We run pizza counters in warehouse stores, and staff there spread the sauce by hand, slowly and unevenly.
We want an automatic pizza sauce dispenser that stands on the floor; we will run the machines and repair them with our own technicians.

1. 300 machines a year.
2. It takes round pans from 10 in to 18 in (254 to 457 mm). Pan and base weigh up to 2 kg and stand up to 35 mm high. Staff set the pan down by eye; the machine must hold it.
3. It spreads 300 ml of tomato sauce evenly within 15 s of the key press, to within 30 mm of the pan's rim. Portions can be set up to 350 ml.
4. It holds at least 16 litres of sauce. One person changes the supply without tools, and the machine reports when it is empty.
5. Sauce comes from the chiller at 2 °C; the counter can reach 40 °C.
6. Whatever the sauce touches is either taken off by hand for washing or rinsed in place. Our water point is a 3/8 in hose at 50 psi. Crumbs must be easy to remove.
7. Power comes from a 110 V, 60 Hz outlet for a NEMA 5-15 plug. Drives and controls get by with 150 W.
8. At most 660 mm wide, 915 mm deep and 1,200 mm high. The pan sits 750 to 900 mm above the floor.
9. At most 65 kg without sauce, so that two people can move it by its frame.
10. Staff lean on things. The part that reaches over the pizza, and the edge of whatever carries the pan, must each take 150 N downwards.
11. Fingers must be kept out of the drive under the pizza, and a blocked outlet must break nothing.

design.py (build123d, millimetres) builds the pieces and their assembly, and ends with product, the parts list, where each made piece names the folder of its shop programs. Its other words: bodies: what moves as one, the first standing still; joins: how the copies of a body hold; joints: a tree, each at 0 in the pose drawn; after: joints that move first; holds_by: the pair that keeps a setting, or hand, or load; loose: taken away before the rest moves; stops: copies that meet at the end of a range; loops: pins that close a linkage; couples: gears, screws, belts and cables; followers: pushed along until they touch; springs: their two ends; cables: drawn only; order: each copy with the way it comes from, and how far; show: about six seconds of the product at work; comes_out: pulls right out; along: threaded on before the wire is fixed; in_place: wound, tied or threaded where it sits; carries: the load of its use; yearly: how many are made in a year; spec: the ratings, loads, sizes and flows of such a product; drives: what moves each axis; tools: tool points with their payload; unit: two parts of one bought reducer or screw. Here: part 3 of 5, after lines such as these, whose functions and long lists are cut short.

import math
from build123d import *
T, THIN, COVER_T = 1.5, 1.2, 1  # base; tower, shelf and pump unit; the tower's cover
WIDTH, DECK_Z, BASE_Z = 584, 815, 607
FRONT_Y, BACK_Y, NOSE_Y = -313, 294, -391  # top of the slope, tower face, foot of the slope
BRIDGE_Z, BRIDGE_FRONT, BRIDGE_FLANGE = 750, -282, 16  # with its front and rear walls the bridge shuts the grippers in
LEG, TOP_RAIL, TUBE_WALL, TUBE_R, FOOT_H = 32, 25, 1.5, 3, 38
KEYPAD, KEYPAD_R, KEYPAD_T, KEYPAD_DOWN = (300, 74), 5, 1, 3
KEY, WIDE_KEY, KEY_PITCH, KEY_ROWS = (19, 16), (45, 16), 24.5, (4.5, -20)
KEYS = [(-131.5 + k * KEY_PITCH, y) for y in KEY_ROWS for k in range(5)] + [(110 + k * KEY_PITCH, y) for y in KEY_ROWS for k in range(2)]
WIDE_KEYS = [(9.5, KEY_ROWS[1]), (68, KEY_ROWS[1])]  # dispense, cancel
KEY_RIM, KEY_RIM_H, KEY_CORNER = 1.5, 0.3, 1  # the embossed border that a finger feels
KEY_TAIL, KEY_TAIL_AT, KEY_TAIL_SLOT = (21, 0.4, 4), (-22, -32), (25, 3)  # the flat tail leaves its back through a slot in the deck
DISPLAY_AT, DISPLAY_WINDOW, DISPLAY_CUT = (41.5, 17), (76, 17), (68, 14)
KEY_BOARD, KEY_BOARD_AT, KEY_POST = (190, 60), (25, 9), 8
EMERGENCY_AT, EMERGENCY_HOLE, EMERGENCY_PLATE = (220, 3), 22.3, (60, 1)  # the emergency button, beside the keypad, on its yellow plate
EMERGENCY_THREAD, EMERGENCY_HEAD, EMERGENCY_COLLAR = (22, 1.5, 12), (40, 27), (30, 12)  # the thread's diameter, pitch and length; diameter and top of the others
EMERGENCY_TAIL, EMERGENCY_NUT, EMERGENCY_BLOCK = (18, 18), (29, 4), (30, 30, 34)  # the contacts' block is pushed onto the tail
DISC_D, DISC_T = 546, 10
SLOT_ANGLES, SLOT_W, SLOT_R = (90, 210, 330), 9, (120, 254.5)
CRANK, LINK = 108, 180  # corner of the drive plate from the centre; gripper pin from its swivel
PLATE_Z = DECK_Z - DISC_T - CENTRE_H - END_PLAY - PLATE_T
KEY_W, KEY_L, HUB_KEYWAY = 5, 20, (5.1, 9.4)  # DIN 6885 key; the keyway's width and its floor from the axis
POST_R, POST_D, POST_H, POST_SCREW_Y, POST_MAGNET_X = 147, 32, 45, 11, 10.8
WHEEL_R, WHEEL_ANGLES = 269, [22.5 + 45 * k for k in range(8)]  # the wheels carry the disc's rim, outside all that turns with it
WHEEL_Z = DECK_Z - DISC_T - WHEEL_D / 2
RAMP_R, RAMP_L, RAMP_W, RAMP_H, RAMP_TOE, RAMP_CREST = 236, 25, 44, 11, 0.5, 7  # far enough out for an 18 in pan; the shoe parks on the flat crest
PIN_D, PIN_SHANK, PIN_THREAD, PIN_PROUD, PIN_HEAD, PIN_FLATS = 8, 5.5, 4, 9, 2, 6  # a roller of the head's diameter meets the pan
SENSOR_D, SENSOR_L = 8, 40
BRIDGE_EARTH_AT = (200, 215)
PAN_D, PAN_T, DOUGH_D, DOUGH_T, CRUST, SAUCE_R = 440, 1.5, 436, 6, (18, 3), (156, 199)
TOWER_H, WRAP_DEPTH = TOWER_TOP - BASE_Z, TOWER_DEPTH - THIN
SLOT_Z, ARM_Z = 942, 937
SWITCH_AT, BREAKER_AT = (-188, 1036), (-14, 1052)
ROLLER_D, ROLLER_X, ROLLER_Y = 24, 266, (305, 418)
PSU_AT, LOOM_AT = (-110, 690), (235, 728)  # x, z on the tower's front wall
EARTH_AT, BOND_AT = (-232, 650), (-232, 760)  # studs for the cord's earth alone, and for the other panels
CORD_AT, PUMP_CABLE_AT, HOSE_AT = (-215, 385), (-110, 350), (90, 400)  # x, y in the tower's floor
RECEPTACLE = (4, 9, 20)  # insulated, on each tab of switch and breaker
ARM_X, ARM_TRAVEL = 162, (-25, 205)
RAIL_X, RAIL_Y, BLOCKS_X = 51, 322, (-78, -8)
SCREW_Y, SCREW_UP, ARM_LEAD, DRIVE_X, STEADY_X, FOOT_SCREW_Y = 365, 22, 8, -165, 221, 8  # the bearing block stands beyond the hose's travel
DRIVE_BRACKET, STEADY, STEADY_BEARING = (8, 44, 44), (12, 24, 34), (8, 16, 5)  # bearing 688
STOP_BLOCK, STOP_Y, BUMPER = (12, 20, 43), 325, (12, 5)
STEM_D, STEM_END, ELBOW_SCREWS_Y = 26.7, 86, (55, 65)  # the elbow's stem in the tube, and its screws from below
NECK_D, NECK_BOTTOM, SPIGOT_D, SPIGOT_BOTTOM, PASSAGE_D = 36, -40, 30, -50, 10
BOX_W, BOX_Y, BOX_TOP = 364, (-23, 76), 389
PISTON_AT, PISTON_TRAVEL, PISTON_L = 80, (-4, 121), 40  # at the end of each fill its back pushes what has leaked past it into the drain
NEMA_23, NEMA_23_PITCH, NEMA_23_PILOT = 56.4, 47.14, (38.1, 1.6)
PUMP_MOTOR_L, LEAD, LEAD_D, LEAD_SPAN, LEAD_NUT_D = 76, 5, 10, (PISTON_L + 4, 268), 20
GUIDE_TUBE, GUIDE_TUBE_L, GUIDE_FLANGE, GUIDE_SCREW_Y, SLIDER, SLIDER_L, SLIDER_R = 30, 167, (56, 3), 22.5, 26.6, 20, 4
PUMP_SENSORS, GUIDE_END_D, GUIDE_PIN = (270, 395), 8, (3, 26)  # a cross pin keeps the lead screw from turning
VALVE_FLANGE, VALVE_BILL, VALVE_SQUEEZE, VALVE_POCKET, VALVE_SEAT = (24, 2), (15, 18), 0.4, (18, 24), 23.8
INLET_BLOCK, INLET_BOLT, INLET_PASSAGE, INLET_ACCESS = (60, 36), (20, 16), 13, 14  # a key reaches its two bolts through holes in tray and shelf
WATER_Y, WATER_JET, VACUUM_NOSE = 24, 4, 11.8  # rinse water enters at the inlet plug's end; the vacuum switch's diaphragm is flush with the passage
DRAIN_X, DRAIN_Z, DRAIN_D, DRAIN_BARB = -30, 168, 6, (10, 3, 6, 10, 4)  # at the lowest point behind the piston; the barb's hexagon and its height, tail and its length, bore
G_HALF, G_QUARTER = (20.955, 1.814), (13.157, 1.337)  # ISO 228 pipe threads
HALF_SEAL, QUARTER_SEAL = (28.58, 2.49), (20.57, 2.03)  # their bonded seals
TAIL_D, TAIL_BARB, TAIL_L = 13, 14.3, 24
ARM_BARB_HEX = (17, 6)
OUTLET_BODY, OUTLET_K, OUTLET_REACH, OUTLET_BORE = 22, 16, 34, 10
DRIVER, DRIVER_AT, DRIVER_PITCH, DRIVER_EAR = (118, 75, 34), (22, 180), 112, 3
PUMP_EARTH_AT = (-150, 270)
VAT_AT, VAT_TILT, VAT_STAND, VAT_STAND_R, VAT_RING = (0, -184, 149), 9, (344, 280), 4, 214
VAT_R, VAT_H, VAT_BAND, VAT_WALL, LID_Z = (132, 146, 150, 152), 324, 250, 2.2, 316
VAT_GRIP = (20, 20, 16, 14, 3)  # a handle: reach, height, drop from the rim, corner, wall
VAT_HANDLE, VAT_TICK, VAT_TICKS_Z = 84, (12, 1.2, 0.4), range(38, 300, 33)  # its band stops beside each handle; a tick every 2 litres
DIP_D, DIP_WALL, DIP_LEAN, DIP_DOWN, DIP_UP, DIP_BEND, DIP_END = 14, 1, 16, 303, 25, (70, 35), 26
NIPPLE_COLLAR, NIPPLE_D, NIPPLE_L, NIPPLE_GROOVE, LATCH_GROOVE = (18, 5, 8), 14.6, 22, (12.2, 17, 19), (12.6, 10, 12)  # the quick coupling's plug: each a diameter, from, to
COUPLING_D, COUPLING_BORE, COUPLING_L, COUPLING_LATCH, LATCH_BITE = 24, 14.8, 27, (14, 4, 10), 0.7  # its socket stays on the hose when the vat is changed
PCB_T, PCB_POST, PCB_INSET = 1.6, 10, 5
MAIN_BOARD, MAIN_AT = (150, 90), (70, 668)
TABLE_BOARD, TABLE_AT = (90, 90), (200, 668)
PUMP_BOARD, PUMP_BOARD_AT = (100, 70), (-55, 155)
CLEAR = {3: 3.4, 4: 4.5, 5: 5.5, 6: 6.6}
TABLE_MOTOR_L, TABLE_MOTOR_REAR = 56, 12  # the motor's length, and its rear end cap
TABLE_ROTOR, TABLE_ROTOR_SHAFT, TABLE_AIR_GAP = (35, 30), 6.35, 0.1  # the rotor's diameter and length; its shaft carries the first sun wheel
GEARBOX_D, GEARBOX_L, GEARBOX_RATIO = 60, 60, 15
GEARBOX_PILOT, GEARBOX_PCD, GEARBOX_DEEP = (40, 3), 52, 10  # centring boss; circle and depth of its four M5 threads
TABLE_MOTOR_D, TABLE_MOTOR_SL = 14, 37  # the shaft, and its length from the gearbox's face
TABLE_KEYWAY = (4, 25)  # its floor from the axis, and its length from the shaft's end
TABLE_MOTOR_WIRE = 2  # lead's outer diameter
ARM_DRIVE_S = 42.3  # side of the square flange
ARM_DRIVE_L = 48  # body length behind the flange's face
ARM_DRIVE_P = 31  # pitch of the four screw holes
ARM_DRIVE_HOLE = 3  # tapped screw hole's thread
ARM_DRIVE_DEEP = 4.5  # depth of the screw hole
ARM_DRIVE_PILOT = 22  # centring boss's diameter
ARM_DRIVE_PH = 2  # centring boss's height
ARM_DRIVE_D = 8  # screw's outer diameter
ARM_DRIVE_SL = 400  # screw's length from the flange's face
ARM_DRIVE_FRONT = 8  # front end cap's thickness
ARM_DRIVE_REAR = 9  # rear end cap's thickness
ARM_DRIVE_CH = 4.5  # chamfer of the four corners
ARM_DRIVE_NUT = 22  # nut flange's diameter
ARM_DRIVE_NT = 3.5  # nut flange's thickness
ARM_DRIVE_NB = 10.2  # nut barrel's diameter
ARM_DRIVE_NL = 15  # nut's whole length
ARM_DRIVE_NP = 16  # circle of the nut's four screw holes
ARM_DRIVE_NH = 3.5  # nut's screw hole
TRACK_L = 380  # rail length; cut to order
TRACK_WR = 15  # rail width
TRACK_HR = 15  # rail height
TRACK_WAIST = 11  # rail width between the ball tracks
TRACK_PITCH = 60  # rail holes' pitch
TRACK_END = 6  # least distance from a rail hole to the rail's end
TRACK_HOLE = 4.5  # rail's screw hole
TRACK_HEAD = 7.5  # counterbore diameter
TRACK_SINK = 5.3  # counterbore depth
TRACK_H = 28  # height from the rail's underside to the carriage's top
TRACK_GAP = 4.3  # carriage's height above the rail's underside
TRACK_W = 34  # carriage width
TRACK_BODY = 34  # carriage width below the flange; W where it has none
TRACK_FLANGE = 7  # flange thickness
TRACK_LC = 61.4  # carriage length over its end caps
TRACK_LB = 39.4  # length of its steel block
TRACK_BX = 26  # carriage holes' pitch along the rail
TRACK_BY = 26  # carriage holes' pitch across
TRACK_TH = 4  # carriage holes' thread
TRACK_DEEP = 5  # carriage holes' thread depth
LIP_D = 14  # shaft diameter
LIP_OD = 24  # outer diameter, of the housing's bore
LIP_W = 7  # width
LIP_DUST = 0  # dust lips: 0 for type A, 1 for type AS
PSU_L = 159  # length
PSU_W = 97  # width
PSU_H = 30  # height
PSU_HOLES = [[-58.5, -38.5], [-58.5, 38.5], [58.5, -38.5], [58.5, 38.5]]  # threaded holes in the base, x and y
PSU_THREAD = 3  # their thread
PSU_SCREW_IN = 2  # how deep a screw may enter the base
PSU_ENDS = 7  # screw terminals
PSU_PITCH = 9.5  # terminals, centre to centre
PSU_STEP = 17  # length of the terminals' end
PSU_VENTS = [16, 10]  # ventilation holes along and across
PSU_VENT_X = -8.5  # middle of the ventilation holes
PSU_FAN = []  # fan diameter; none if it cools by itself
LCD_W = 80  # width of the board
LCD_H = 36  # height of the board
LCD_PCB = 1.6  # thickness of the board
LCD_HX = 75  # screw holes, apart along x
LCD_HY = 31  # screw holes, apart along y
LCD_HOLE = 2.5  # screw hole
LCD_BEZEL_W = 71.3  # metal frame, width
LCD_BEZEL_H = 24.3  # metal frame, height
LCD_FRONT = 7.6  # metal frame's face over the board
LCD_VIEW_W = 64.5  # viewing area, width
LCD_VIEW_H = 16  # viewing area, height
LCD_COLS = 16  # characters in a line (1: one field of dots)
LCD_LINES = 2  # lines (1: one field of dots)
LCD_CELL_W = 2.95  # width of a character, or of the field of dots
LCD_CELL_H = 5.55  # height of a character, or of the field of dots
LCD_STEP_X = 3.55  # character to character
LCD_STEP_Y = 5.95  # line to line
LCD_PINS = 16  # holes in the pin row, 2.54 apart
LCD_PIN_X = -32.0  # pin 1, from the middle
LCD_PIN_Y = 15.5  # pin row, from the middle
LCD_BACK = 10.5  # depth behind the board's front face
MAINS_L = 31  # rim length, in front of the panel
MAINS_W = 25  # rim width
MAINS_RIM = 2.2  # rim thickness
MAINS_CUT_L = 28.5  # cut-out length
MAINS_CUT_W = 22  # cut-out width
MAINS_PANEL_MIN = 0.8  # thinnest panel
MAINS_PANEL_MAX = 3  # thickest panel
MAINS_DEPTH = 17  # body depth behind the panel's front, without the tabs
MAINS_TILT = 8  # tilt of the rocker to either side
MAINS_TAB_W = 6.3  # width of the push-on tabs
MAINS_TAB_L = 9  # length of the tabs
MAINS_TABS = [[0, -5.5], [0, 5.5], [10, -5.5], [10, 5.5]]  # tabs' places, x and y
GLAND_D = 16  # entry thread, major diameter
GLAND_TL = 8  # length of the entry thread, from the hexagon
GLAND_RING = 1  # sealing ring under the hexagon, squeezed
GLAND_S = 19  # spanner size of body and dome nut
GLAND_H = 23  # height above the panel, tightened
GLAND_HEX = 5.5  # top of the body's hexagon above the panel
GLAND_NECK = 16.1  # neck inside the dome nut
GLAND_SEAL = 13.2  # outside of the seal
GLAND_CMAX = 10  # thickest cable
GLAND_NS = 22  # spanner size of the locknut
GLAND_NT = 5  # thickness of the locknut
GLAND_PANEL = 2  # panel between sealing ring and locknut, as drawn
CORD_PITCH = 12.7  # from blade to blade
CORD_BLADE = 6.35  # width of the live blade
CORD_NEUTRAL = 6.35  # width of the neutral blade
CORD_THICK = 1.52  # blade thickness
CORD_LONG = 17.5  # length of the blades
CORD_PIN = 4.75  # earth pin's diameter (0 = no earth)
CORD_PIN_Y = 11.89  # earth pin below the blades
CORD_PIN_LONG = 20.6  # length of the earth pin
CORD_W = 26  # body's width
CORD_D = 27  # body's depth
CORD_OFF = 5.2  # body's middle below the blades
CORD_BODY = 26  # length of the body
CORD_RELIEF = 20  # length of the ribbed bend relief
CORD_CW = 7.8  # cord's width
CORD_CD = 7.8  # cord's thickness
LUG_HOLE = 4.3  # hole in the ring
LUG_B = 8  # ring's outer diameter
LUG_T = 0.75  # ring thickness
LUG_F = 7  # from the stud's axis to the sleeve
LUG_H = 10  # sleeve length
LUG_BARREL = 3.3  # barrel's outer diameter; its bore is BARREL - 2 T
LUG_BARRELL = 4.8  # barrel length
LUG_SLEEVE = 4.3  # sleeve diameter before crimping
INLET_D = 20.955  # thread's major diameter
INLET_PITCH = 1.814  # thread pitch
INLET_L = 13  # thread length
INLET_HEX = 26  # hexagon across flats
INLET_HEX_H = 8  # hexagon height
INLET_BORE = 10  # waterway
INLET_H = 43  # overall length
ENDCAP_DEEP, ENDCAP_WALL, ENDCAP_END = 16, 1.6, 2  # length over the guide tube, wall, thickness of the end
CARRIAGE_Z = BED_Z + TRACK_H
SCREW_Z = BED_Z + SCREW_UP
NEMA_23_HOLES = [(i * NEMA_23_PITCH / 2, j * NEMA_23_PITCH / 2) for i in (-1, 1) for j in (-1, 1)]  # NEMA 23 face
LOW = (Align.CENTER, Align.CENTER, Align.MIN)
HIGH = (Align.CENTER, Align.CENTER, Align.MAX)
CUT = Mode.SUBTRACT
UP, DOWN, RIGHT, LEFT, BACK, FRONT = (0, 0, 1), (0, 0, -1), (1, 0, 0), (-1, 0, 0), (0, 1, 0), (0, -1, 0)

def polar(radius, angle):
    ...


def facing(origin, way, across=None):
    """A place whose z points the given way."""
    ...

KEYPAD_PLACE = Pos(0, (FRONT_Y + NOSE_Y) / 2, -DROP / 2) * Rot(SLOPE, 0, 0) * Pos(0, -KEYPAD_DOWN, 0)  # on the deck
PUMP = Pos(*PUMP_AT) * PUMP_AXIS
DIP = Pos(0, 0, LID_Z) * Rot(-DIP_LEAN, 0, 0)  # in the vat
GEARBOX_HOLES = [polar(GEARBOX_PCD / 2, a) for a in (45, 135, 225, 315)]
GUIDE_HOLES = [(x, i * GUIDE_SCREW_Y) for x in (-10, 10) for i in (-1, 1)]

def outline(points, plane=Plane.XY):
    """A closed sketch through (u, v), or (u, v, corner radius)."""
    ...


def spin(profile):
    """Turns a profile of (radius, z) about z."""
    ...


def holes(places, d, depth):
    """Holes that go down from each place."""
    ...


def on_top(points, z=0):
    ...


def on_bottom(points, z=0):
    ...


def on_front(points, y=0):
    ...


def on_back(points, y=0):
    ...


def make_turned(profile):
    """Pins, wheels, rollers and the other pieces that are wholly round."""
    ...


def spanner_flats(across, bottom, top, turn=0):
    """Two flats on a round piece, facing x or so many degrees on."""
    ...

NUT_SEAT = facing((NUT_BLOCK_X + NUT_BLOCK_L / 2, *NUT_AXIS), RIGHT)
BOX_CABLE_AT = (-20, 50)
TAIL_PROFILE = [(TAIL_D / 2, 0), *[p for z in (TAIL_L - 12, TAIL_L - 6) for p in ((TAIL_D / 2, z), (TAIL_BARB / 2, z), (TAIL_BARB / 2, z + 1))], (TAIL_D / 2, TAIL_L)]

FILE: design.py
def make_o_ring(bore, cord):
    with BuildPart() as ring:
        Torus((bore + cord) / 2, cord / 2)
    return ring.part


def make_grommet(hole, bore, flange, lip):
    rim = flange / 2
    return make_turned([(bore / 2, -lip), (rim, -lip, 1), (rim, 0), (hole / 2, 0), (hole / 2, THIN), (rim, THIN), (rim, THIN + lip, 1), (bore / 2, THIN + lip)])


def make_bumper():
    return make_turned([(0, -BUMPER[1]), (BUMPER[0] / 2 - 1, -BUMPER[1]), (BUMPER[0] / 2, 0), (0, 0)])


def make_parallel_key():
    with BuildPart() as key:
        with BuildSketch(Plane.YZ):
            SlotOverall(KEY_L, KEY_W, rotation=90)
        extrude(amount=KEY_W)
    return key.part


# Bought: units
def make_bullet_foot():
    with BuildPart() as foot:
        spin([(0, 0), (11, 0, 8), (11, 20), (8, 20), (8, FOOT_H - 4), (0, FOOT_H - 4)])
        with BuildSketch(Plane.XY.offset(14)):
            RegularPolygon(11.5, 6, major_radius=False)
        extrude(amount=10)
        with BuildSketch(Plane.XY.offset(FOOT_H)):
            RectangleRounded(LEG, LEG, TUBE_R)
        extrude(amount=-4)
        with BuildSketch(Plane.XY.offset(FOOT_H)):
            RectangleRounded(LEG - 2 * TUBE_WALL + 0.08, LEG - 2 * TUBE_WALL + 0.08, TUBE_R)
        extrude(amount=35)
    return foot.part


def make_keypad():
    with BuildPart() as keypad:
        with BuildSketch():
            RectangleRounded(*KEYPAD, KEYPAD_R)
            with Locations(DISPLAY_AT):
                RectangleRounded(*DISPLAY_WINDOW, 1, mode=CUT)
        extrude(amount=KEYPAD_T)
        with BuildSketch(Plane.XY.offset(KEYPAD_T)):
            for (w, h), keys in ((KEY, KEYS), (WIDE_KEY, WIDE_KEYS)):
                with Locations(*keys):
                    RectangleRounded(w + KEY_RIM, h + KEY_RIM, KEY_CORNER + KEY_RIM / 2)
                    RectangleRounded(w - KEY_RIM, h - KEY_RIM, KEY_CORNER - KEY_RIM / 2, mode=CUT)
        extrude(amount=KEY_RIM_H)
        with Locations(KEY_TAIL_AT):
            Box(*KEY_TAIL, align=HIGH)
    return keypad.part


def make_keypad_window():
    """The tinted field of the keypad's one unbroken face film."""
    with BuildPart() as window:
        with BuildSketch():
            RectangleRounded(*DISPLAY_WINDOW, 1)
        extrude(amount=KEYPAD_T)
    return window.part


def make_emergency_button():
    """The origin lies under its collar, on the plate."""
    (d, _, low), (head, high), (collar, neck), (tail, end) = EMERGENCY_THREAD, EMERGENCY_HEAD, EMERGENCY_COLLAR, EMERGENCY_TAIL
    return make_turned([(0, -end), (tail / 2, -end), (tail / 2, -low), (d / 2, -low), (d / 2, 0), (collar / 2, 0), (collar / 2, neck), (head / 2, neck), (head / 2, high, 5), (0, high)])


def make_emergency_contacts():
    tail, end = EMERGENCY_TAIL
    with BuildPart() as contacts:
        Box(*EMERGENCY_BLOCK, align=HIGH)
        holes([Pos()], tail, end - EMERGENCY_THREAD[2])
    return contacts.part


def make_hall_sensor():
    return make_turned([(0, -SENSOR_L), (2.5, -SENSOR_L), (SENSOR_D / 2, 4 - SENSOR_L), (SENSOR_D / 2, 0), (0, 0)])


def make_flat_sensor():
    with BuildPart() as sensor:
        Box(23, 14, 6, align=LOW)
    return sensor.part


def make_breaker():
    with BuildPart() as breaker:
        with Locations((0, 0, -THIN)):
            Box(29, 14, 32, align=HIGH)
        spin([(0, -THIN), (5, -THIN), (5, 6), (3, 6), (3, 9, 1), (0, 9)])
        with Locations((-9, 0, -THIN - 32), (9, 0, -THIN - 32)):
            Box(0.8, 6.3, 9, align=HIGH)
    return breaker.part


def make_receptacle():
    with BuildPart() as receptacle:
        Box(*RECEPTACLE, align=HIGH)
        fillet(receptacle.edges().filter_by(Axis.Z), 1)
        Box(0.8, MAINS_TAB_W, MAINS_TAB_L, align=HIGH, mode=CUT)
        holes(on_top([(0, 0)], -MAINS_TAB_L), 2.7, RECEPTACLE[2])
    return receptacle.part


def make_pump_motor():
    with BuildPart() as motor:
        with BuildSketch():
            Rectangle(NEMA_23, NEMA_23)
            chamfer(vertices(), 2)
        extrude(amount=PUMP_MOTOR_L)
        with Locations(*on_top(NEMA_23_HOLES, 5)):  # room for the screws behind the flange
            Box(10, 10, PUMP_MOTOR_L, align=LOW, mode=CUT)
        Cylinder(NEMA_23_PILOT[0] / 2, NEMA_23_PILOT[1], align=HIGH)
        holes(on_top(NEMA_23_HOLES, 5), 5.1, 5)
        holes(on_top(GUIDE_HOLES, PUMP_MOTOR_L), 4, 9)
        holes([Pos(0, 0, PUMP_MOTOR_L)], LEAD_D + 1, 2 * PUMP_MOTOR_L)
        holes([Pos(0, 0, PUMP_MOTOR_L - 4)], LEAD_NUT_D + 0.1, PUMP_MOTOR_L - 8)
    return motor.part


def make_lead_screw():
    start, end = LEAD_SPAN
    with BuildPart() as screw:
        spin([(0, start - 20), (4, start - 20), (4, start), (LEAD_D / 2, start), (LEAD_D / 2, end), (GUIDE_END_D / 2, end), (GUIDE_END_D / 2, end + SLIDER_L), (0, end + SLIDER_L)])
        holes(on_back([(0, end + SLIDER_L / 2)], GUIDE_END_D / 2), GUIDE_PIN[0], GUIDE_END_D)
    return screw.part


def make_arm_barb():
    flats, high = ARM_BARB_HEX
    with BuildPart() as barb:
        with BuildSketch():
            RegularPolygon(flats / 2, 6, major_radius=False)
        extrude(amount=high)
        Cylinder(G_QUARTER[0] / 2, 11, align=HIGH)
        spin([(0, high), *[(r, high + z) for r, z in TAIL_PROFILE], (0, high + TAIL_L)])
        holes([Pos(0, 0, high + TAIL_L)], 9, high + TAIL_L + 11)
    return barb.part


def make_check_valve():
    (flange, thick), (bill, length) = VALVE_FLANGE, VALVE_BILL
    with BuildPart() as valve:
        spin([(bill / 2 - 1.2, 0), (flange / 2, 0), (flange / 2, thick), (bill / 2, thick), (bill / 2, length), (bill / 2 - 1.2, length)])
        with BuildPart(mode=Mode.ADD):
            extrude(outline([(-bill / 2, 6), (-1, length), (-2.4, length), (-bill / 2, 8.5)], Plane.XZ), bill / 2, both=True)
            mirror(about=Plane.YZ)
            Cylinder(bill / 2 - 0.6, length, align=LOW, mode=Mode.INTERSECT)
        for side in (-1, 1):
            extrude(outline([(side * bill / 2, 8.5), (side * 2.4, length), (side * bill / 2, length)], Plane.XZ), bill, both=True, mode=CUT)
    return valve.part


def make_water_valve():
    with BuildPart() as valve:
        spin([(0, -10), (G_QUARTER[0] / 2, -10), (G_QUARTER[0] / 2, 0), (10, 0), (10, 28), (14, 28), (14, 62, 2), (4, 62), (4, 67), (0, 67)])
        with Locations(facing((0, 0, 16), RIGHT)):  # barb for a hose of 3/8 in bore
            Cylinder(5, 62, align=LOW)
        holes([facing((62, 0, 16), RIGHT)], 6, 50)
    return valve.part


def make_outlet_elbow():
    with BuildPart() as elbow:
        Box(OUTLET_BODY, OUTLET_BODY, OUTLET_K + OUTLET_BODY / 2, align=LOW)
        fillet(elbow.faces().sort_by(Axis.X)[0].edges().sort_by(Axis.Z)[-1], OUTLET_BORE)
        spin([(0, -13), (G_HALF[0] / 2, -13), (G_HALF[0] / 2, 0), (13.5, 0), (13.5, 4), (0, 4)])
        with Locations(facing((0, 0, OUTLET_K), RIGHT)):  # barb for a hose of 1/2 in bore
            Cylinder(6.5, OUTLET_REACH, align=LOW)
            with Locations((0, 0, 16), (0, 0, 22), (0, 0, 28)):
                Cone(7.2, 6.5, 6, align=LOW)
        holes([facing((OUTLET_REACH, 0, OUTLET_K), RIGHT)], OUTLET_BORE, OUTLET_REACH + OUTLET_BORE / 2)
        holes(on_bottom([(0, 0)], -13), OUTLET_BORE - 1, 13 + OUTLET_K)
    return elbow.part


def make_vacuum_switch():
    nose, r = INLET_PASSAGE / 2 - INLET_BLOCK[0] / 2 - QUARTER_SEAL[1], VACUUM_NOSE / 2 - 0.05
    with BuildPart() as switch:
        spin([(0, nose), (r, nose), (r, -10), (G_QUARTER[0] / 2, -10), (G_QUARTER[0] / 2, 0), (9, 0), (9, 40, 2), (0, 40)])
        spanner_flats(16, 2, 12)
    return switch.part


def make_drain_barb():
    flats, high, tail, length, bore = DRAIN_BARB
    with BuildPart() as barb:
        with BuildSketch():
            RegularPolygon(flats / 2, 6, major_radius=False)
        extrude(amount=high)
        spin([(0, -5), (tail / 2, -5), (tail / 2, high + length / 2), (tail / 2 + 0.4, high + length / 2), (tail / 2 - 0.3, high + length), (0, high + length)])
        holes([Pos(0, 0, high + length)], bore, high + length + 5)
    return barb.part


def make_stepper_driver():
    length, width, height = DRIVER
    with BuildPart() as driver:
        Box(length, width, DRIVER_EAR, align=LOW)
        Box(length - 22, width, 12, align=LOW)
        with Locations((0, 0, 12)):
            Box(length - 22, width - 12, height - 12, align=LOW)
        with Locations((0, 0, DRIVER_EAR)):  # fins of its heat sink
            with GridLocations(0, 7, 1, 10):
                Box(length - 22, 4, 6, align=LOW, mode=CUT)
        with Locations((0, width / 2 - 6, 12)):  # terminals
            Box(70, 10, 12, align=LOW)
        holes(on_top([(-DRIVER_PITCH / 2, 0), (DRIVER_PITCH / 2, 0)], DRIVER_EAR), CLEAR[4], DRIVER_EAR)
    return driver.part


def make_vat():
    foot, waist, band, top = VAT_R
    w, ring, mouth, (tick, line, deep) = VAT_WALL, VAT_RING / 2, foot + (waist - foot) * VAT_H / VAT_BAND, VAT_TICK
    with BuildPart() as scale:
        with BuildSketch(Plane.XZ):
            with Locations(*[(0, z) for z in VAT_TICKS_Z]):
                Rectangle(tick, line, align=(Align.MIN, Align.CENTER))
            with Locations((0, VAT_TICKS_Z[0])):
                Rectangle(line, VAT_TICKS_Z[-1] - VAT_TICKS_Z[0], align=(Align.CENTER, Align.MIN))
        extrude(amount=2 * top)
        revolve(outline([(0, 0), (foot - deep, 0), (waist - deep, VAT_BAND + deep), (band - deep, VAT_BAND + deep), (top - deep, VAT_H), (0, VAT_H)], Plane.XZ), Axis.Z, mode=CUT)
    reach, high, drop, corner, skin = VAT_GRIP
    with BuildPart() as handle:  # a hood for the fingers, open below
        with Locations((top, 0, VAT_H - drop)):
            Box(2 * reach, VAT_HANDLE, high, align=HIGH)
        fillet(handle.edges().filter_by(Axis.Z).group_by(Axis.X)[-1] + handle.edges().group_by(Axis.Z)[-1].sort_by(Axis.X)[1:], corner)
        offset(amount=-skin, openings=handle.faces().sort_by(Axis.Z)[0])
    with BuildPart() as vat:
        spin([(0, VAT_BAND), (band, VAT_BAND), (top, VAT_H - 4), (top + 3, VAT_H - 4), (top + 3, VAT_H), (0, VAT_H)])
        with Locations((0, 0, VAT_H - 19)):
            Box(3 * top, VAT_HANDLE, VAT_H, align=HIGH, mode=CUT)
        spin([(0, 0), (ring - 3, 0), (ring - 3, -3), (ring, -3), (ring, 0), (foot, 0, 8), (mouth, VAT_H), (0, VAT_H)])
        with PolarLocations(0, 2):
            add(handle.part)
        revolve(outline([(0, w), (foot - w, w, 6), (mouth - w, VAT_H), (0, VAT_H)], Plane.XZ), Axis.Z, mode=CUT)
        add(scale.part, mode=CUT)
    return vat.part


def make_coupling_plug():
    r, (collar, start, end) = NIPPLE_D / 2, NIPPLE_COLLAR
    grooves = [p for d, a, b in (LATCH_GROOVE, NIPPLE_GROOVE) for p in ((r, a), (d / 2, a), (d / 2, b), (r, b))]
    return make_turned([(PASSAGE_D / 2, 0), (DIP_D / 2, 0), (DIP_D / 2, start), (collar / 2, start), (collar / 2, end), (r, end), *grooves, (r, NIPPLE_L - 1), (r - 1, NIPPLE_L), (PASSAGE_D / 2, NIPPLE_L)])


def make_coupling_socket():
    face, r = NIPPLE_COLLAR[2], COUPLING_BORE / 2
    with BuildPart() as socket:
        spin([(r, face + 1), (r + 1, face), (COUPLING_D / 2, face, 1), (COUPLING_D / 2, COUPLING_L, 2), *[(u, COUPLING_L + z) for u, z in TAIL_PROFILE], (PASSAGE_D / 2, COUPLING_L + TAIL_L), (PASSAGE_D / 2, NIPPLE_L + 0.3), (r, NIPPLE_L + 0.3)])
        with Locations((0, -COUPLING_D / 2, face + 1)):  # the thumb latch
            Box(*COUPLING_LATCH, align=LOW)
        _, start, end = LATCH_GROOVE
        extrude(outline([(r + 1, start + 0.1), (r, start + 0.1), (r - LATCH_BITE, end - 0.6), (r - LATCH_BITE, end - 0.1), (r + 1, end - 0.1)], Plane.YZ), 2, both=True)  # its sprung catch, which the thumb pushes out of the plug's groove
    return socket.part


def make_vat_lid():
    r = VAT_R[3]
    with BuildPart() as lid:
        spin([(0, LID_Z - 1), (r - 16, LID_Z - 1), (r - 12, VAT_H), (r + 3.2, VAT_H), (r + 3.2, VAT_H - 10), (r + 5.2, VAT_H - 10), (r + 5.2, VAT_H + 2, 3), (r - 13.5, VAT_H + 2), (r - 17.5, LID_Z + 1), (0, LID_Z + 1)])
        holes([DIP * Pos(0, 0, 10)], DIP_D - 0.2, 20)
    return lid.part


# What it works on
def make_dough():
    r, (crust, rise) = DOUGH_D / 2, CRUST
    return make_turned([(0, 0), (r, 0, 2.5), (r, DOUGH_T + rise, 6), (r - crust + 6, DOUGH_T + rise, 6), (r - crust, DOUGH_T), (0, DOUGH_T)])


def make_sauce():
    return make_turned([(SAUCE_R[0], 0), (SAUCE_R[1], 0), (SAUCE_R[1], 2, 1.5), (SAUCE_R[0], 2, 1.5)])


# Bought: Table motor, NEMA 23, with its planetary gearbox
TABLE_LEADS_Z = TABLE_MOTOR_REAR / 2 - GEARBOX_L - TABLE_MOTOR_L
TABLE_ROTOR_Z = -GEARBOX_L - TABLE_MOTOR_L / 2

def make_table_gearbox():
    with BuildPart() as gearbox:
        Cylinder(GEARBOX_D / 2, GEARBOX_L, align=HIGH)
        Cylinder(GEARBOX_PILOT[0] / 2, GEARBOX_PILOT[1], align=LOW)
        holes([Pos(0, 0, GEARBOX_PILOT[1])], TABLE_MOTOR_D + 0.2, GEARBOX_PILOT[1] + GEARBOX_L)
        holes(on_top(GEARBOX_HOLES), 5, GEARBOX_DEEP)
    return gearbox.part


def make_table_motor_stator():
    with BuildPart() as stator:
        with BuildSketch(Plane.XY.offset(-GEARBOX_L)):
            Rectangle(NEMA_23, NEMA_23)
            chamfer(vertices(), 5)
        extrude(amount=-TABLE_MOTOR_L)
        holes([Pos(0, 0, -GEARBOX_L)], TABLE_ROTOR_SHAFT + TABLE_AIR_GAP, TABLE_MOTOR_L - 2)
        with Locations((0, 0, TABLE_ROTOR_Z)):
            Cylinder(TABLE_ROTOR[0] / 2 + TABLE_AIR_GAP, TABLE_ROTOR[1] + 2 * TABLE_AIR_GAP, mode=CUT)
    return stator.part


def make_table_motor_rotor():
    with BuildPart() as rotor:
        with Locations((0, 0, TABLE_ROTOR_Z)):
            Cylinder(TABLE_ROTOR[0] / 2, TABLE_ROTOR[1])
        with Locations((0, 0, 0.5 - GEARBOX_L)):
            Cylinder(TABLE_ROTOR_SHAFT / 2, TABLE_MOTOR_L - 2, align=HIGH)
    return rotor.part


def make_table_motor_shaft():
    floor, length = TABLE_KEYWAY
    with BuildPart() as shaft:
        spin([(0, 1 - GEARBOX_L), (TABLE_MOTOR_D / 2, 1 - GEARBOX_L), (TABLE_MOTOR_D / 2, TABLE_MOTOR_SL - 1), (TABLE_MOTOR_D / 2 - 1, TABLE_MOTOR_SL), (0, TABLE_MOTOR_SL)])
        with Locations((0, floor, TABLE_MOTOR_SL)):
            Box(KEY_W, TABLE_MOTOR_D, length, align=(Align.CENTER, Align.MIN, Align.MAX), mode=CUT)
    return shaft.part


def make_table_motor_leads():
    with BuildPart() as leads:
        with Locations(*on_front([(k * TABLE_MOTOR_WIRE * 1.05, TABLE_LEADS_Z) for k in (-1.5, -0.5, 0.5, 1.5)], -NEMA_23 / 2)):
            Cylinder(TABLE_MOTOR_WIRE / 2, 12, align=LOW)
    return leads.part


# Bought: Arm motor, NEMA 17, with its lead screw and nut
def make_arm_drive_caps():
    with BuildPart() as caps:
        with Locations((0, 0, -ARM_DRIVE_FRONT / 2)):
            Box(ARM_DRIVE_S, ARM_DRIVE_S, ARM_DRIVE_FRONT)
        with Locations((0, 0, ARM_DRIVE_REAR / 2 - ARM_DRIVE_L)):
            Box(ARM_DRIVE_S, ARM_DRIVE_S, ARM_DRIVE_REAR)
        chamfer(caps.edges().filter_by(Axis.Z), ARM_DRIVE_CH)
        with Locations((0, 0, ARM_DRIVE_PH / 2)):
            Cylinder(ARM_DRIVE_PILOT / 2, ARM_DRIVE_PH)
        with Locations((0, 0, ARM_DRIVE_PH)):
            Hole(ARM_DRIVE_D / 2 + 0.1, ARM_DRIVE_PH + ARM_DRIVE_FRONT - 1)
        with Locations(*[(x, y, 0) for x in (-ARM_DRIVE_P / 2, ARM_DRIVE_P / 2) for y in (-ARM_DRIVE_P / 2, ARM_DRIVE_P / 2)]):
            Hole(ARM_DRIVE_HOLE / 2, ARM_DRIVE_DEEP)
        with Locations(*[(x, y, -ARM_DRIVE_L + 0.6) for x in (-ARM_DRIVE_P / 2, ARM_DRIVE_P / 2) for y in (-ARM_DRIVE_P / 2, ARM_DRIVE_P / 2)]):
            Cylinder((ARM_DRIVE_S - ARM_DRIVE_P) / 4, 1.2, mode=Mode.SUBTRACT)  # the case screws' heads lie in these
        with Locations((0, -ARM_DRIVE_S / 2, ARM_DRIVE_REAR * 0.6 - ARM_DRIVE_L)):
            Box(16, 12, 5, mode=Mode.SUBTRACT)  # socket for the leads' plug
        with Locations(*[Location((2 * k - 5, -ARM_DRIVE_S / 2 + 3.5, ARM_DRIVE_REAR * 0.6 - ARM_DRIVE_L), (90, 0, 0)) for k in range(6)]):
            Cylinder(0.3, 5.5)  # its six pins
    return caps.part


def make_arm_drive_stator():
    with BuildPart() as stator:
        with Locations((0, 0, (ARM_DRIVE_REAR - ARM_DRIVE_L - ARM_DRIVE_FRONT) / 2)):
            Box(ARM_DRIVE_S, ARM_DRIVE_S, ARM_DRIVE_L - ARM_DRIVE_FRONT - ARM_DRIVE_REAR)
        chamfer(stator.edges().filter_by(Axis.Z), ARM_DRIVE_CH)
    return stator.part


def make_arm_drive_screw():
    low = 1.2 - ARM_DRIVE_FRONT
    with BuildPart() as screw:
        with Locations((0, 0, (ARM_DRIVE_SL + low) / 2)):
            Cylinder(ARM_DRIVE_D / 2, ARM_DRIVE_SL - low)
        chamfer(screw.edges().group_by(Axis.Z)[-1], 0.8)
    return screw.part


def make_arm_drive_nut():
    mid = (ARM_DRIVE_SL + ARM_DRIVE_PH) / 2
    with BuildPart() as nut:
        with Locations((0, 0, mid)):
            Cylinder(ARM_DRIVE_NB / 2, ARM_DRIVE_NL)
        with Locations((0, 0, mid + ARM_DRIVE_NL / 2 - 1.5 - ARM_DRIVE_NT / 2)):
            Cylinder(ARM_DRIVE_NUT / 2, ARM_DRIVE_NT)
            with PolarLocations(ARM_DRIVE_NP / 2, 4):
                Cylinder(ARM_DRIVE_NH / 2, ARM_DRIVE_NT, mode=Mode.SUBTRACT)
        with Locations((0, 0, mid)):
            Cylinder(ARM_DRIVE_D / 2 + 0.05, ARM_DRIVE_NL, mode=Mode.SUBTRACT)
    return nut.part


# Bought: Profile rail 15 and its carriages
def track_helper(length, play):  # the rail's section, grown by the play, drawn along x
    w, n, h = TRACK_WR / 2 + play, TRACK_WAIST / 2 + play, TRACK_HR
    with BuildPart() as bar:
        with BuildSketch(Plane.YZ):
            with BuildLine():
                Polyline((0, -play), (w, -play), (w, h * 0.45), (n, h * 0.58), (n, h * 0.68), (w, h * 0.8), (w, h * 0.95 + play), (w - h * 0.05, h + play), (0, h + play), close=True)
            make_face()
            mirror(about=Plane.YZ)
        extrude(amount=length / 2, both=True)
    return bar.part


def make_track_rail():
    count = int((TRACK_L - 2 * TRACK_END) // TRACK_PITCH) + 1
    with BuildPart() as rail:
        add(track_helper(TRACK_L, 0))
        with Locations((0, 0, TRACK_HR)):
            with GridLocations(TRACK_PITCH, 1, count, 1):
                CounterBoreHole(TRACK_HOLE / 2, TRACK_HEAD / 2, TRACK_SINK)
    return rail.part


def make_track_carriage():
    with BuildPart() as carriage:
        with Locations((0, 0, TRACK_H)):
            Box(TRACK_LB, TRACK_BODY, TRACK_H - TRACK_GAP, align=(Align.CENTER, Align.CENTER, Align.MAX))
            Box(TRACK_LB, TRACK_W, TRACK_FLANGE, align=(Align.CENTER, Align.CENTER, Align.MAX))
        chamfer(carriage.edges().filter_by(Axis.X).group_by(Axis.Z)[-1], TRACK_H * 0.02)
        with Locations((0, 0, TRACK_GAP)):  # the plastic end caps, a little smaller than the block
            Box(TRACK_LC, TRACK_BODY * 0.97, (TRACK_H - TRACK_GAP) * 0.95, align=(Align.CENTER, Align.CENTER, Align.MIN))
        with Locations((TRACK_LC / 2 - TRACK_H * 0.04, 0, TRACK_GAP), (TRACK_H * 0.04 - TRACK_LC / 2, 0, TRACK_GAP)):  # the line between cap and end seal
            Box(0.3, TRACK_W, TRACK_H, align=(Align.CENTER, Align.CENTER, Align.MIN), mode=Mode.SUBTRACT)
            Box(0.3, TRACK_BODY * 0.94, (TRACK_H - TRACK_GAP) * 0.92, align=(Align.CENTER, Align.CENTER, Align.MIN))
        add(track_helper(TRACK_LC, 0.15), mode=Mode.SUBTRACT)
        with Locations((0, 0, TRACK_H - TRACK_DEEP / 2)):
            with GridLocations(TRACK_BX, TRACK_BY, 2, 2):
                Cylinder(TRACK_TH / 2, TRACK_DEEP, mode=Mode.SUBTRACT)
    return carriage.part


# Bought: Shaft seal
def make_lip_seal():
    r, h, w = LIP_D / 2, (LIP_OD - LIP_D) / 2, LIP_W  # h is the room between shaft and housing
    ring = [(0.93, 0), (1, 0.1), (1, 0.9), (0.93, 1), (0.76, 1), (0.72, 0.95), (0.72, 0.28)]
    # the lip touches the shaft at 0.72 of the width: steep (45 deg) on the oil side, shallow (25 deg) on the air side
    lip = [(0.3, 0.28), (0.25, 0.42), (0.3, 0.56), (0.3, 0.76), (0.36, 0.8), (0.36, 0.88), (0.3, 0.95), (0.23, 0.95), (0, 0.72), (0.205, 0.28), (0.22, 0)]
    with BuildPart() as seal:
        with BuildSketch(Plane.XZ):
            with BuildLine():
                Polyline(*[(r + a * h, b * w) for a, b in ring], *[(r + a * w, b * w) for a, b in lip], close=True)
            make_face()
            with Locations((r + 0.34 * w, 0.66 * w)):
                Circle(0.07 * w)  # the garter spring, in its groove, a little to the air side of the edge
            if LIP_DUST:
                with BuildLine():
                    Polyline(*[(r + a * w, b * w) for a, b in [(0.25, 0.02), (0.25, 0.2), (0, 0.1), (0, 0.04)]], close=True)
                make_face()
        revolve(axis=Axis.Z)
    return seal.part


# Bought: Power supply
def make_psu_supply():
    edge = PSU_L / 2 - PSU_STEP  # the cover ends here, the terminals begin
    side = -PSU_W / 2 + 3 + PSU_ENDS * PSU_PITCH / 2  # middle of the terminals
    low = Align.CENTER, Align.CENTER, Align.MIN
    with BuildPart() as supply:
        with Locations((-PSU_STEP / 2, 0, 0)):
            Box(PSU_L - PSU_STEP, PSU_W, PSU_H, align=low)
        Box(PSU_L, PSU_W, 1.5, align=low)
        with Locations((edge + PSU_STEP / 2 - 1, side, 0)):
            Box(PSU_STEP - 2, PSU_ENDS * PSU_PITCH + 1.5, PSU_H - 13, align=low)
        with Locations(*[(edge + PSU_STEP / 2 - 1, side + (k - PSU_ENDS / 2) * PSU_PITCH, 0) for k in range(PSU_ENDS + 1)]):
            Box(PSU_STEP - 2, 1.5, PSU_H - 5, align=low)
        with Locations(*[(edge + PSU_STEP / 2, side + (k + 0.5 - PSU_ENDS / 2) * PSU_PITCH, PSU_H - 13) for k in range(PSU_ENDS)]):
            Cylinder(PSU_PITCH * 0.35, 2.5, align=low)  # terminal screws
        with Locations(*[(edge + PSU_STEP / 2, side + (k + 0.5 - PSU_ENDS / 2) * PSU_PITCH, PSU_H - 10.5) for k in range(PSU_ENDS)]):
            Box(PSU_PITCH * 0.6, 1, 1.6, mode=Mode.SUBTRACT)
        with Locations(Location((edge, PSU_W / 2 - 5, PSU_H / 2), (0, 90, 0))):
            Cylinder(2.5, 4, align=low)  # trims the output voltage
        with Locations((PSU_VENT_X, 0, PSU_H)):
            with GridLocations(8, 8, *PSU_VENTS):
                Cylinder(2.5, 2, mode=Mode.SUBTRACT)
        for fan in PSU_FAN:
            with BuildSketch(Plane.XY.offset(PSU_H)):
                with Locations((-PSU_L / 2 + fan / 2 + 8, 0)):
                    for r in (1, 0.78, 0.56):
                        Circle(r * fan / 2)
                        Circle(r * fan / 2 - 4, mode=Mode.SUBTRACT)
                    Rectangle(fan, 3, mode=Mode.SUBTRACT)
                    Rectangle(3, fan, mode=Mode.SUBTRACT)
            extrude(amount=-1, mode=Mode.SUBTRACT)
        with Locations(*[(x, y, 0) for x, y in PSU_HOLES]):
            Cylinder(PSU_THREAD / 2, PSU_SCREW_IN, align=low, mode=Mode.SUBTRACT)
    return supply.part


def make_psu_terminal_cover():
    edge = PSU_L / 2 - PSU_STEP
    with BuildPart() as cover:
        with Locations((edge + 0.3, -PSU_W / 2 + 3 + PSU_ENDS * PSU_PITCH / 2, PSU_H - 0.5)):
            Box(PSU_STEP - 0.3, PSU_ENDS * PSU_PITCH + 1.5, 1.2, align=(Align.MIN, Align.CENTER, Align.MAX))
        with Locations((PSU_L / 2, -PSU_W / 2 + 3 + PSU_ENDS * PSU_PITCH / 2, PSU_H - 0.5)):
            Box(1.2, PSU_ENDS * PSU_PITCH + 1.5, 7, align=(Align.MAX, Align.CENTER, Align.MAX))
    return cover.part


# Bought: Display
def make_lcd_board():
    with BuildPart() as board:
        with Locations((0, 0, -LCD_PCB / 2)):
            Box(LCD_W, LCD_H, LCD_PCB)
        with GridLocations(LCD_HX, LCD_HY, 2, 2):
            Hole(LCD_HOLE / 2)
        with Locations(*[(LCD_PIN_X + 2.54 * i, LCD_PIN_Y, 0) for i in range(LCD_PINS)]):
            Hole(0.5)
    return board.part


def make_lcd_bezel():
    with BuildPart() as bezel:
        with Locations((0, 0, LCD_FRONT / 2)):
            Box(LCD_BEZEL_W, LCD_BEZEL_H, LCD_FRONT)
        with Locations((0, 0, LCD_FRONT / 2 - 0.25)):
            Box(LCD_BEZEL_W - 1, LCD_BEZEL_H - 1, LCD_FRONT - 0.5, mode=Mode.SUBTRACT)
        with Locations((0, 0, LCD_FRONT)):
            Box(LCD_VIEW_W, LCD_VIEW_H, 2, mode=Mode.SUBTRACT)
    return bezel.part


def make_lcd_screen():
    with BuildPart() as screen:
        with Locations((0, 0, LCD_FRONT / 2 - 0.25)):
            Box(LCD_BEZEL_W - 1, LCD_BEZEL_H - 1, LCD_FRONT - 0.5)  # the glass and the light guide behind it
        with Locations((0, 0, LCD_FRONT - 0.5)):
            with GridLocations(LCD_STEP_X, LCD_STEP_Y, LCD_COLS, LCD_LINES):
                Box(LCD_CELL_W, LCD_CELL_H, 0.5)
    return screen.part


def make_lcd_backpack():
    x, y, back = LCD_PIN_X + 19.05, LCD_PIN_Y - 7.7, -LCD_PCB - 2.5
    with BuildPart() as backpack:
        with Locations((x, LCD_PIN_Y, -LCD_PCB - 1.25)):
            Box(40.6, 2.5, 2.5)  # the pin header's strip
        with Locations(*[(LCD_PIN_X + 2.54 * i, LCD_PIN_Y, -3.4) for i in range(LCD_PINS)]):
            Box(0.6, 0.6, 8.2)
        with Locations((x, y, back - 0.8)):
            Box(41.5, 19, 1.6)
        with Locations((x + 7, y - 1, back - 1.6 - (LCD_BACK - LCD_PCB - 4.1) / 2)):
            Box(6.5, 6.5, LCD_BACK - LCD_PCB - 4.1)  # contrast trimmer
        with Locations((x + 7, y - 1, -LCD_BACK)):
            Cylinder(1.8, 0.8, mode=Mode.SUBTRACT)
        with Locations((x - 6, y - 1, back - 2.8)):
            Box(7.5, 10.3, 2.4)
        with Locations((x - 18.5, y, back - 2.85), (x + 19, y - 3, back - 2.85)):
            Box(2.5, 10.16, 2.5)
        with Locations(*[(x - 24, y + 2.54 * (i - 1.5), back - 2.85) for i in range(4)]):
            Box(9, 0.6, 0.6)  # ground, supply, data, clock
    return backpack.part


# Bought: Main switch
def make_mains_housing():
    with BuildPart() as housing:
        with Locations((0, 0, MAINS_RIM / 2)):
            Box(MAINS_L, MAINS_W, MAINS_RIM)
        fillet(housing.edges().filter_by(Axis.Z), 1)
        chamfer(housing.faces().sort_by(Axis.Z)[-1].edges(), 0.5)
        with Locations((0, 0, -MAINS_DEPTH / 2)):
            Box(MAINS_CUT_L - 0.3, MAINS_CUT_W - 0.3, MAINS_DEPTH)
        with BuildSketch(Plane.XZ):  # snap wedges at both ends; their slopes take every panel thickness
            end = MAINS_CUT_L / 2 - 0.2
            Polygon((end, -MAINS_PANEL_MIN), (end + 0.75, -MAINS_PANEL_MAX - 0.4), (end, -MAINS_DEPTH * 0.65), align=None)
            mirror(about=Plane.YZ)
        extrude(amount=MAINS_CUT_W * 0.22, both=True)
        with Locations((0, 0, -2.5 - MAINS_L / 10)):  # well for the rocker
            Box(MAINS_CUT_L - 2.3, MAINS_CUT_W - 1.7, MAINS_L, align=(Align.CENTER, Align.CENTER, Align.MIN), mode=Mode.SUBTRACT)
        with Locations(Location((0, 0, MAINS_RIM / 2), (90, 0, 0))):
            Cylinder(0.65, MAINS_CUT_W - 0.8, mode=Mode.SUBTRACT)  # the rocker's pivots snap in here
        with Locations(*[(x, y, -MAINS_DEPTH - MAINS_TAB_L / 2) for x, y in MAINS_TABS]):
            Box(0.8, MAINS_TAB_W, MAINS_TAB_L)
        with Locations(*[Location((x, y, -MAINS_DEPTH - MAINS_TAB_L * 0.6), (0, 90, 0)) for x, y in MAINS_TABS]):
            Cylinder(MAINS_TAB_W / 7, 2, mode=Mode.SUBTRACT)
    return housing.part


def make_mains_rocker():
    r, slope = MAINS_CUT_L / 2 - 1.3, math.tan(math.radians(MAINS_TILT))
    top = MAINS_RIM / 2 + 0.3  # height of the V's bottom above the pivot
    with BuildPart() as level:
        with BuildSketch(Plane.XZ):
            Circle(r)
            Polygon((0, top), (r, top + r * slope), (r, -2), (-r, -2), (-r, top + r * slope), align=None, mode=Mode.INTERSECT)
        extrude(amount=MAINS_CUT_W / 2 - 1, both=True)
        with Locations(Location((0, 0, 0), (90, 0, 0))):
            Cylinder(0.6, MAINS_CUT_W - 0.9)
        with BuildSketch(Plane(Location((0.55 * r, 0, top + 0.55 * r * slope), (0, -MAINS_TILT, 0)))):
            Rectangle(r * 0.4, 0.6)  # I: on
        extrude(amount=-0.2, mode=Mode.SUBTRACT)
        with BuildSketch(Plane(Location((-0.55 * r, 0, top + 0.55 * r * slope), (0, MAINS_TILT, 0)))):
            Circle(r * 0.2)  # O: off
            Circle(r * 0.2 - 0.5, mode=Mode.SUBTRACT)
        extrude(amount=-0.2, mode=Mode.SUBTRACT)
    with BuildPart() as rocker:
        with Locations(Location((0, 0, MAINS_RIM / 2), (0, -MAINS_TILT, 0))):
            add(level.part)
    return rocker.part


# Bought: Cord gland
def gland_helper(s, z, h):
    with BuildPart() as hexagon:
        with Locations((0, 0, z)):
            Cylinder(0.578 * s, h, align=(Align.CENTER, Align.CENTER, Align.MIN))
        chamfer(hexagon.faces().sort_by(Axis.Z)[-1].edges(), 0.05 * s)
        with BuildSketch(Plane.XY.offset(z)):
            RegularPolygon(s / 2, 6, major_radius=False)
        extrude(amount=h, mode=Mode.INTERSECT)
    return hexagon.part


def make_gland_body():
    r, top, end = GLAND_D / 2, 0.66 * GLAND_H, GLAND_RING - GLAND_TL
    with BuildPart() as body:
        add(gland_helper(GLAND_S, GLAND_RING, GLAND_HEX - GLAND_RING))
        with BuildSketch(Plane.XZ):  # entry thread below, neck for the dome nut above
            Polygon((0, end), (r - 0.7, end), (r, end + 0.7), (r, GLAND_RING + 0.5), (GLAND_NECK / 2, GLAND_RING + 0.5), (GLAND_NECK / 2, top), (0, top), align=None)
        revolve(axis=Axis.Z)
        with BuildSketch(Plane.XZ):  # cable bore, and the pocket of the seal
            Polygon((0, -GLAND_TL - 1), (GLAND_CMAX / 2 + 0.4, -GLAND_TL - 1), (GLAND_CMAX / 2 + 0.4, GLAND_HEX), (GLAND_SEAL / 2, GLAND_HEX), (GLAND_SEAL / 2, top + 1), (0, top + 1), align=None)
        revolve(axis=Axis.Z, mode=Mode.SUBTRACT)
    return body.part


def make_gland_seal():
    with BuildPart() as seal:
        with BuildSketch(Plane.XZ):
            Polygon((GLAND_CMAX / 2, GLAND_HEX), (GLAND_SEAL / 2 - 0.05, GLAND_HEX), (GLAND_SEAL / 2 - 0.05, 0.7 * GLAND_H), (GLAND_CMAX / 2 + 0.6, 0.93 * GLAND_H), (GLAND_CMAX / 2, 0.93 * GLAND_H), align=None)
        revolve(axis=Axis.Z)
        with BuildSketch():  # the sealing ring under the hexagon
            Circle(GLAND_S / 2)
            Circle(GLAND_D / 2 + 0.1, mode=Mode.SUBTRACT)
        extrude(amount=GLAND_RING)
    return seal.part


def make_gland_dome_nut():
    low, mouth = GLAND_HEX + 1, GLAND_CMAX / 2 + 0.7
    with BuildPart() as nut:
        add(gland_helper(GLAND_S, low, 0.64 * GLAND_H - low))
        with BuildSketch(Plane.XZ):  # the rounded dome
            with BuildLine():
                Polyline((0, low), (0.48 * GLAND_S, low), (0.48 * GLAND_S, 0.7 * GLAND_H))
                RadiusArc((0.48 * GLAND_S, 0.7 * GLAND_H), (mouth + 0.5, GLAND_H), -0.42 * GLAND_S)
                Polyline((mouth + 0.5, GLAND_H), (0, GLAND_H), (0, low))
            make_face()
        revolve(axis=Axis.Z)
        with BuildSketch(Plane.XZ):  # thread, then the cone that squeezes the seal
            Polygon((0, low - 1), (GLAND_NECK / 2 + 0.05, low - 1), (GLAND_NECK / 2 + 0.05, 0.67 * GLAND_H), (GLAND_SEAL / 2, 0.7 * GLAND_H + 0.1), (mouth, 0.93 * GLAND_H), (mouth, GLAND_H + 1), (0, GLAND_H + 1), align=None)
        revolve(axis=Axis.Z, mode=Mode.SUBTRACT)
    return nut.part


def make_gland_locknut():
    with BuildPart() as nut:
        add(gland_helper(GLAND_NS, GLAND_PANEL, GLAND_NT), rotation=(180, 0, 0))
        Cylinder(GLAND_D / 2 + 0.05, 4 * GLAND_H, mode=Mode.SUBTRACT)
    return nut.part


# Bought: Mains plug, NEMA 5-15P
def make_cord_body():
    with BuildPart() as body:
        with BuildSketch():
            with Locations((0, -CORD_OFF)):
                RectangleRounded(CORD_W, CORD_D, min(CORD_W, CORD_D) * 0.3)
        extrude(amount=5)
        with BuildSketch(Plane.XY.offset(5)):
            with Locations((0, -CORD_OFF)):
                RectangleRounded(CORD_W, CORD_D, min(CORD_W, CORD_D) * 0.3)
        with BuildSketch(Plane.XY.offset(CORD_BODY)):
            with Locations((0, -CORD_OFF)):
                RectangleRounded(CORD_CW + 7, CORD_CD + 5, (CORD_CD + 5) * 0.4)
        loft()  # the grip narrows towards the cord
        for k in range(5):
            with BuildSketch(Plane.XY.offset(CORD_BODY + (k + 0.4) * CORD_RELIEF / 5)):
                with Locations((0, -CORD_OFF)):
                    RectangleRounded(CORD_CW + 5 - 0.6 * k, CORD_CD + 4 - 0.5 * k, (CORD_CD + 4 - 0.5 * k) * 0.45)
            extrude(amount=CORD_RELIEF / 5 * 0.6)  # ribs of the bend relief
        for wide, high in ((2, CORD_BODY + CORD_RELIEF), (0, CORD_BODY + CORD_RELIEF + 40)):
            with BuildSketch(Plane.XY.offset(CORD_BODY - 1)):
                with Locations((0, -CORD_OFF)):
                    RectangleRounded(CORD_CW + wide, CORD_CD + wide, (CORD_CD + wide) * 0.49)
            extrude(amount=high - CORD_BODY + 1)
    return body.part


def make_cord_contacts():
    with BuildPart() as contacts:
        for x, wide in ((-CORD_PITCH / 2, CORD_NEUTRAL), (CORD_PITCH / 2, CORD_BLADE)):
            with BuildSketch(Plane.YZ.offset(x)):
                with Locations((0, -CORD_LONG / 2)):
                    Rectangle(wide, CORD_LONG)
                with Locations((0, -11.7)):
                    Circle(1.6, mode=Mode.SUBTRACT)
            extrude(amount=CORD_THICK / 2, both=True)
        tips = contacts.faces().group_by(Axis.Z)[0].edges()
        chamfer(tips, 0.5)
        if CORD_PIN:
            with Locations((0, -CORD_PIN_Y, -CORD_PIN_LONG / 2)):
                Cylinder(CORD_PIN / 2, CORD_PIN_LONG)
            fillet(contacts.faces().sort_by(Axis.Z)[0].edges(), CORD_PIN * 0.4)  # round nose
    return contacts.part


# Bought: Earth lug
def make_lug_terminal():
    with BuildPart() as terminal:
        with BuildSketch():
            Circle(LUG_B / 2)
            with Locations((LUG_F / 2 - 0.1, 0)):
                Rectangle(LUG_F - 0.2, 0.85 * LUG_BARREL)  # the neck, which runs into the barrel
            Circle(LUG_HOLE / 2, mode=Mode.SUBTRACT)
        extrude(amount=LUG_T)
        with BuildSketch(Plane.YZ.offset(LUG_F - 0.8)):
            with Locations((0, LUG_BARREL / 2)):
                Circle(LUG_BARREL / 2)
                Circle(LUG_BARREL / 2 - LUG_T, mode=Mode.SUBTRACT)
        extrude(amount=LUG_BARRELL)
    return terminal.part


def make_lug_sleeve():
    with BuildPart() as sleeve:
        with BuildSketch(Plane.YZ.offset(LUG_F)):
            with Locations((0, LUG_BARREL / 2)):
                Circle(LUG_SLEEVE / 2)
                Circle(LUG_BARREL / 2 + 0.03, mode=Mode.SUBTRACT)
        extrude(amount=LUG_H)
        fillet(sleeve.edges().filter_by(GeomType.CIRCLE).group_by(Axis.X)[-1].sort_by(SortBy.RADIUS)[-1], 0.2)
    return sleeve.part


# Bought: Inlet plug
def make_inlet_fitting():
    nipple = Pos(0, 0, INLET_HEX_H) * make_coupling_plug()  # as on the suction tube
    with BuildPart() as fitting:
        with BuildSketch():
            RegularPolygon(INLET_HEX / 2, 6, major_radius=False)
        extrude(amount=INLET_HEX_H)
        Cone(INLET_HEX * 0.475 + 1.732 * INLET_HEX_H, INLET_HEX * 0.475, INLET_HEX_H, align=(Align.CENTER, Align.CENTER, Align.MIN), mode=Mode.INTERSECT)  # corners turned off
        with Locations((0, 0, -INLET_PITCH)):
            Cylinder(INLET_D / 2, INLET_L - INLET_PITCH, align=(Align.CENTER, Align.CENTER, Align.MAX))
        chamfer(fitting.edges().group_by(Axis.Z)[0], 0.6 * INLET_PITCH)
        Cylinder(INLET_D / 2 - 0.65 * INLET_PITCH, INLET_PITCH, align=(Align.CENTER, Align.CENTER, Align.MAX))  # the thread's run-out
        Cylinder(INLET_BORE / 2, 3 * INLET_H, mode=Mode.SUBTRACT)
        add(nipple)
    return fitting.part


# Bought: Tube cap
def make_guide_cap():
    with BuildPart() as sleeve:
        with BuildSketch(Plane.XY.offset(-ENDCAP_DEEP)):
            RectangleRounded(GUIDE_TUBE + 2 * ENDCAP_WALL, GUIDE_TUBE + 2 * ENDCAP_WALL, TUBE_R + ENDCAP_WALL)
        extrude(amount=ENDCAP_DEEP + ENDCAP_END)
        fillet(sleeve.faces().sort_by(Axis.Z)[-1].edges(), ENDCAP_WALL)
        with BuildSketch():
            RectangleRounded(GUIDE_TUBE, GUIDE_TUBE, TUBE_R)
        extrude(amount=-ENDCAP_DEEP, mode=CUT)
    return sleeve.part


# Where the pieces lie
def lag(pin_r):
    """The angle from a slot to its corner of the drive plate, with the gripper pin at that radius."""
    return math.degrees(math.acos((CRANK ** 2 + pin_r ** 2 - LINK ** 2) / (2 * CRANK * pin_r)))


PIN_R = (PAN_D + PIN_D) / 2
LAG = lag(PIN_R)
SWING = math.degrees(math.asin(CRANK * math.sin(math.radians(LAG)) / LINK))
UNDER_DISC = DECK_Z - DISC_T
SPIDER = Pos(0, 0, PLATE_Z) * Rot(0, 0, SLOT_ANGLES[0] - LAG)
LEVERS = [Pos(*polar(CRANK, a - LAG), PLATE_Z) * Rot(0, 0, a + SWING) for a in SLOT_ANGLES]
POSTS = [Rot(0, 0, a + 60) * Pos(POST_R, 0, UNDER_DISC) for a in SLOT_ANGLES]
RAMPS = [Rot(0, 0, a) * Pos(RAMP_R, 0, UNDER_DISC) for a in SLOT_ANGLES]
WHEELS = [Rot(0, 0, a) * facing((WHEEL_R, 0, WHEEL_Z), LEFT) for a in WHEEL_ANGLES]
TABLE_MOTOR = Pos(0, 0, BRIDGE_Z - T) * Rot(0, 0, 180)
TABLE_SHAFT = Pos(0, 0, BRIDGE_Z - T) * Rot(0, 0, SLOT_ANGLES[0] - LAG - 90)
KEYS_AT = Pos(0, 0, DECK_Z) * KEYPAD_PLACE
KEY_BACK = -KEY_POST - PCB_T
KEY_SOCKETS = KEYS_AT * Pos(0, 0, -KEY_POST) * Rot(0, 180, 0)  # the board's back
LCD = KEYS_AT * Pos(*DISPLAY_AT, KEY_BACK)
EMERGENCY = KEYS_AT * Pos(*EMERGENCY_AT, EMERGENCY_PLATE[1])
WALL_Y, REAR_Y = BACK_Y + THIN, BACK_Y + WRAP_DEPTH
PSU = facing((PSU_AT[0], WALL_Y, PSU_AT[1]), BACK, LEFT)
MAIN = facing((MAIN_AT[0], BACK_Y + PCB_POST, MAIN_AT[1]), BACK, LEFT)
TABLE = facing((TABLE_AT[0], BACK_Y + PCB_POST, TABLE_AT[1]), BACK, LEFT)
PUMP_PCB = facing((PUMP_BOARD_AT[0], BOX_Y[0] + PCB_POST, PUMP_BOARD_AT[1]), BACK, LEFT)
SWITCH = facing((SWITCH_AT[0], BACK_Y, SWITCH_AT[1]), FRONT, UP)
BREAKER = facing((BREAKER_AT[0], BACK_Y, BREAKER_AT[1]), FRONT)
TABS = [SWITCH * p for p in on_top(MAINS_TABS, -MAINS_DEPTH)] + [BREAKER * Pos(x, 0, -THIN - 32) for x in (-9, 9)]
EARTHS = [  # each stud, the sheet that it stands in, and the ways that its lugs point
    (facing((EARTH_AT[0], BACK_Y, EARTH_AT[1]), BACK, UP), THIN, [180]),
    (facing((BOND_AT[0], BACK_Y, BOND_AT[1]), BACK, UP), THIN, [180, 90, 0]),
    (facing((PUMP_EARTH_AT[0], BOX_Y[0], PUMP_EARTH_AT[1]), BACK, DOWN), THIN, [0]),
    (facing((*BRIDGE_EARTH_AT, BRIDGE_Z), DOWN), T, [0]),
    (facing((BOND_AT[0], REAR_Y + COVER_T, BOND_AT[1]), FRONT, DOWN), COVER_T, [0])]
EARTH_NUT_H = 3.2
LUGS = [p * Pos(0, 0, t + EARTH_NUT_H + k * LUG_T) * Rot(0, 0, a) for p, t, ways in EARTHS for k, a in enumerate(ways)]
GLANDS = [facing((*CORD_AT, BASE_Z), DOWN), facing((*PUMP_CABLE_AT, BASE_Z), DOWN), Pos(*BOX_CABLE_AT, BOX_TOP)]
PLUG = facing((CORD_AT[0] + 150, CORD_AT[1] + 20, CORD_W / 2), LEFT, UP)
ROLLERS = [Pos(x, y, SLOT_Z) for y in ROLLER_Y for x in (-ROLLER_X, ROLLER_X)]
ARM_MOTOR = facing((DRIVE_X, SCREW_Y, SCREW_Z), RIGHT, UP)
ARM_BRACKET, BEARING_BLOCK = (facing((x, SCREW_Y, SCREW_Z), RIGHT) for x in (DRIVE_X, STEADY_X))
ARM_BEARING = BEARING_BLOCK * Pos(0, 0, STEADY[0] - STEADY_BEARING[2])
CARRIAGE = Pos(ARM_X, RAIL_Y, CARRIAGE_Z)
ARM_NUT = CARRIAGE * NUT_SEAT * Pos(0, 0, 1.5 + ARM_DRIVE_NT - (ARM_DRIVE_SL + ARM_DRIVE_PH + ARM_DRIVE_NL) / 2) * Rot(0, 0, 45)
ARM = Pos(ARM_X, 0, ARM_Z)
ARM_BARB = ARM * facing((0, STEM_END + QUARTER_SEAL[1], 0), BACK)
PISTON = PUMP * Pos(0, 0, PISTON_AT)
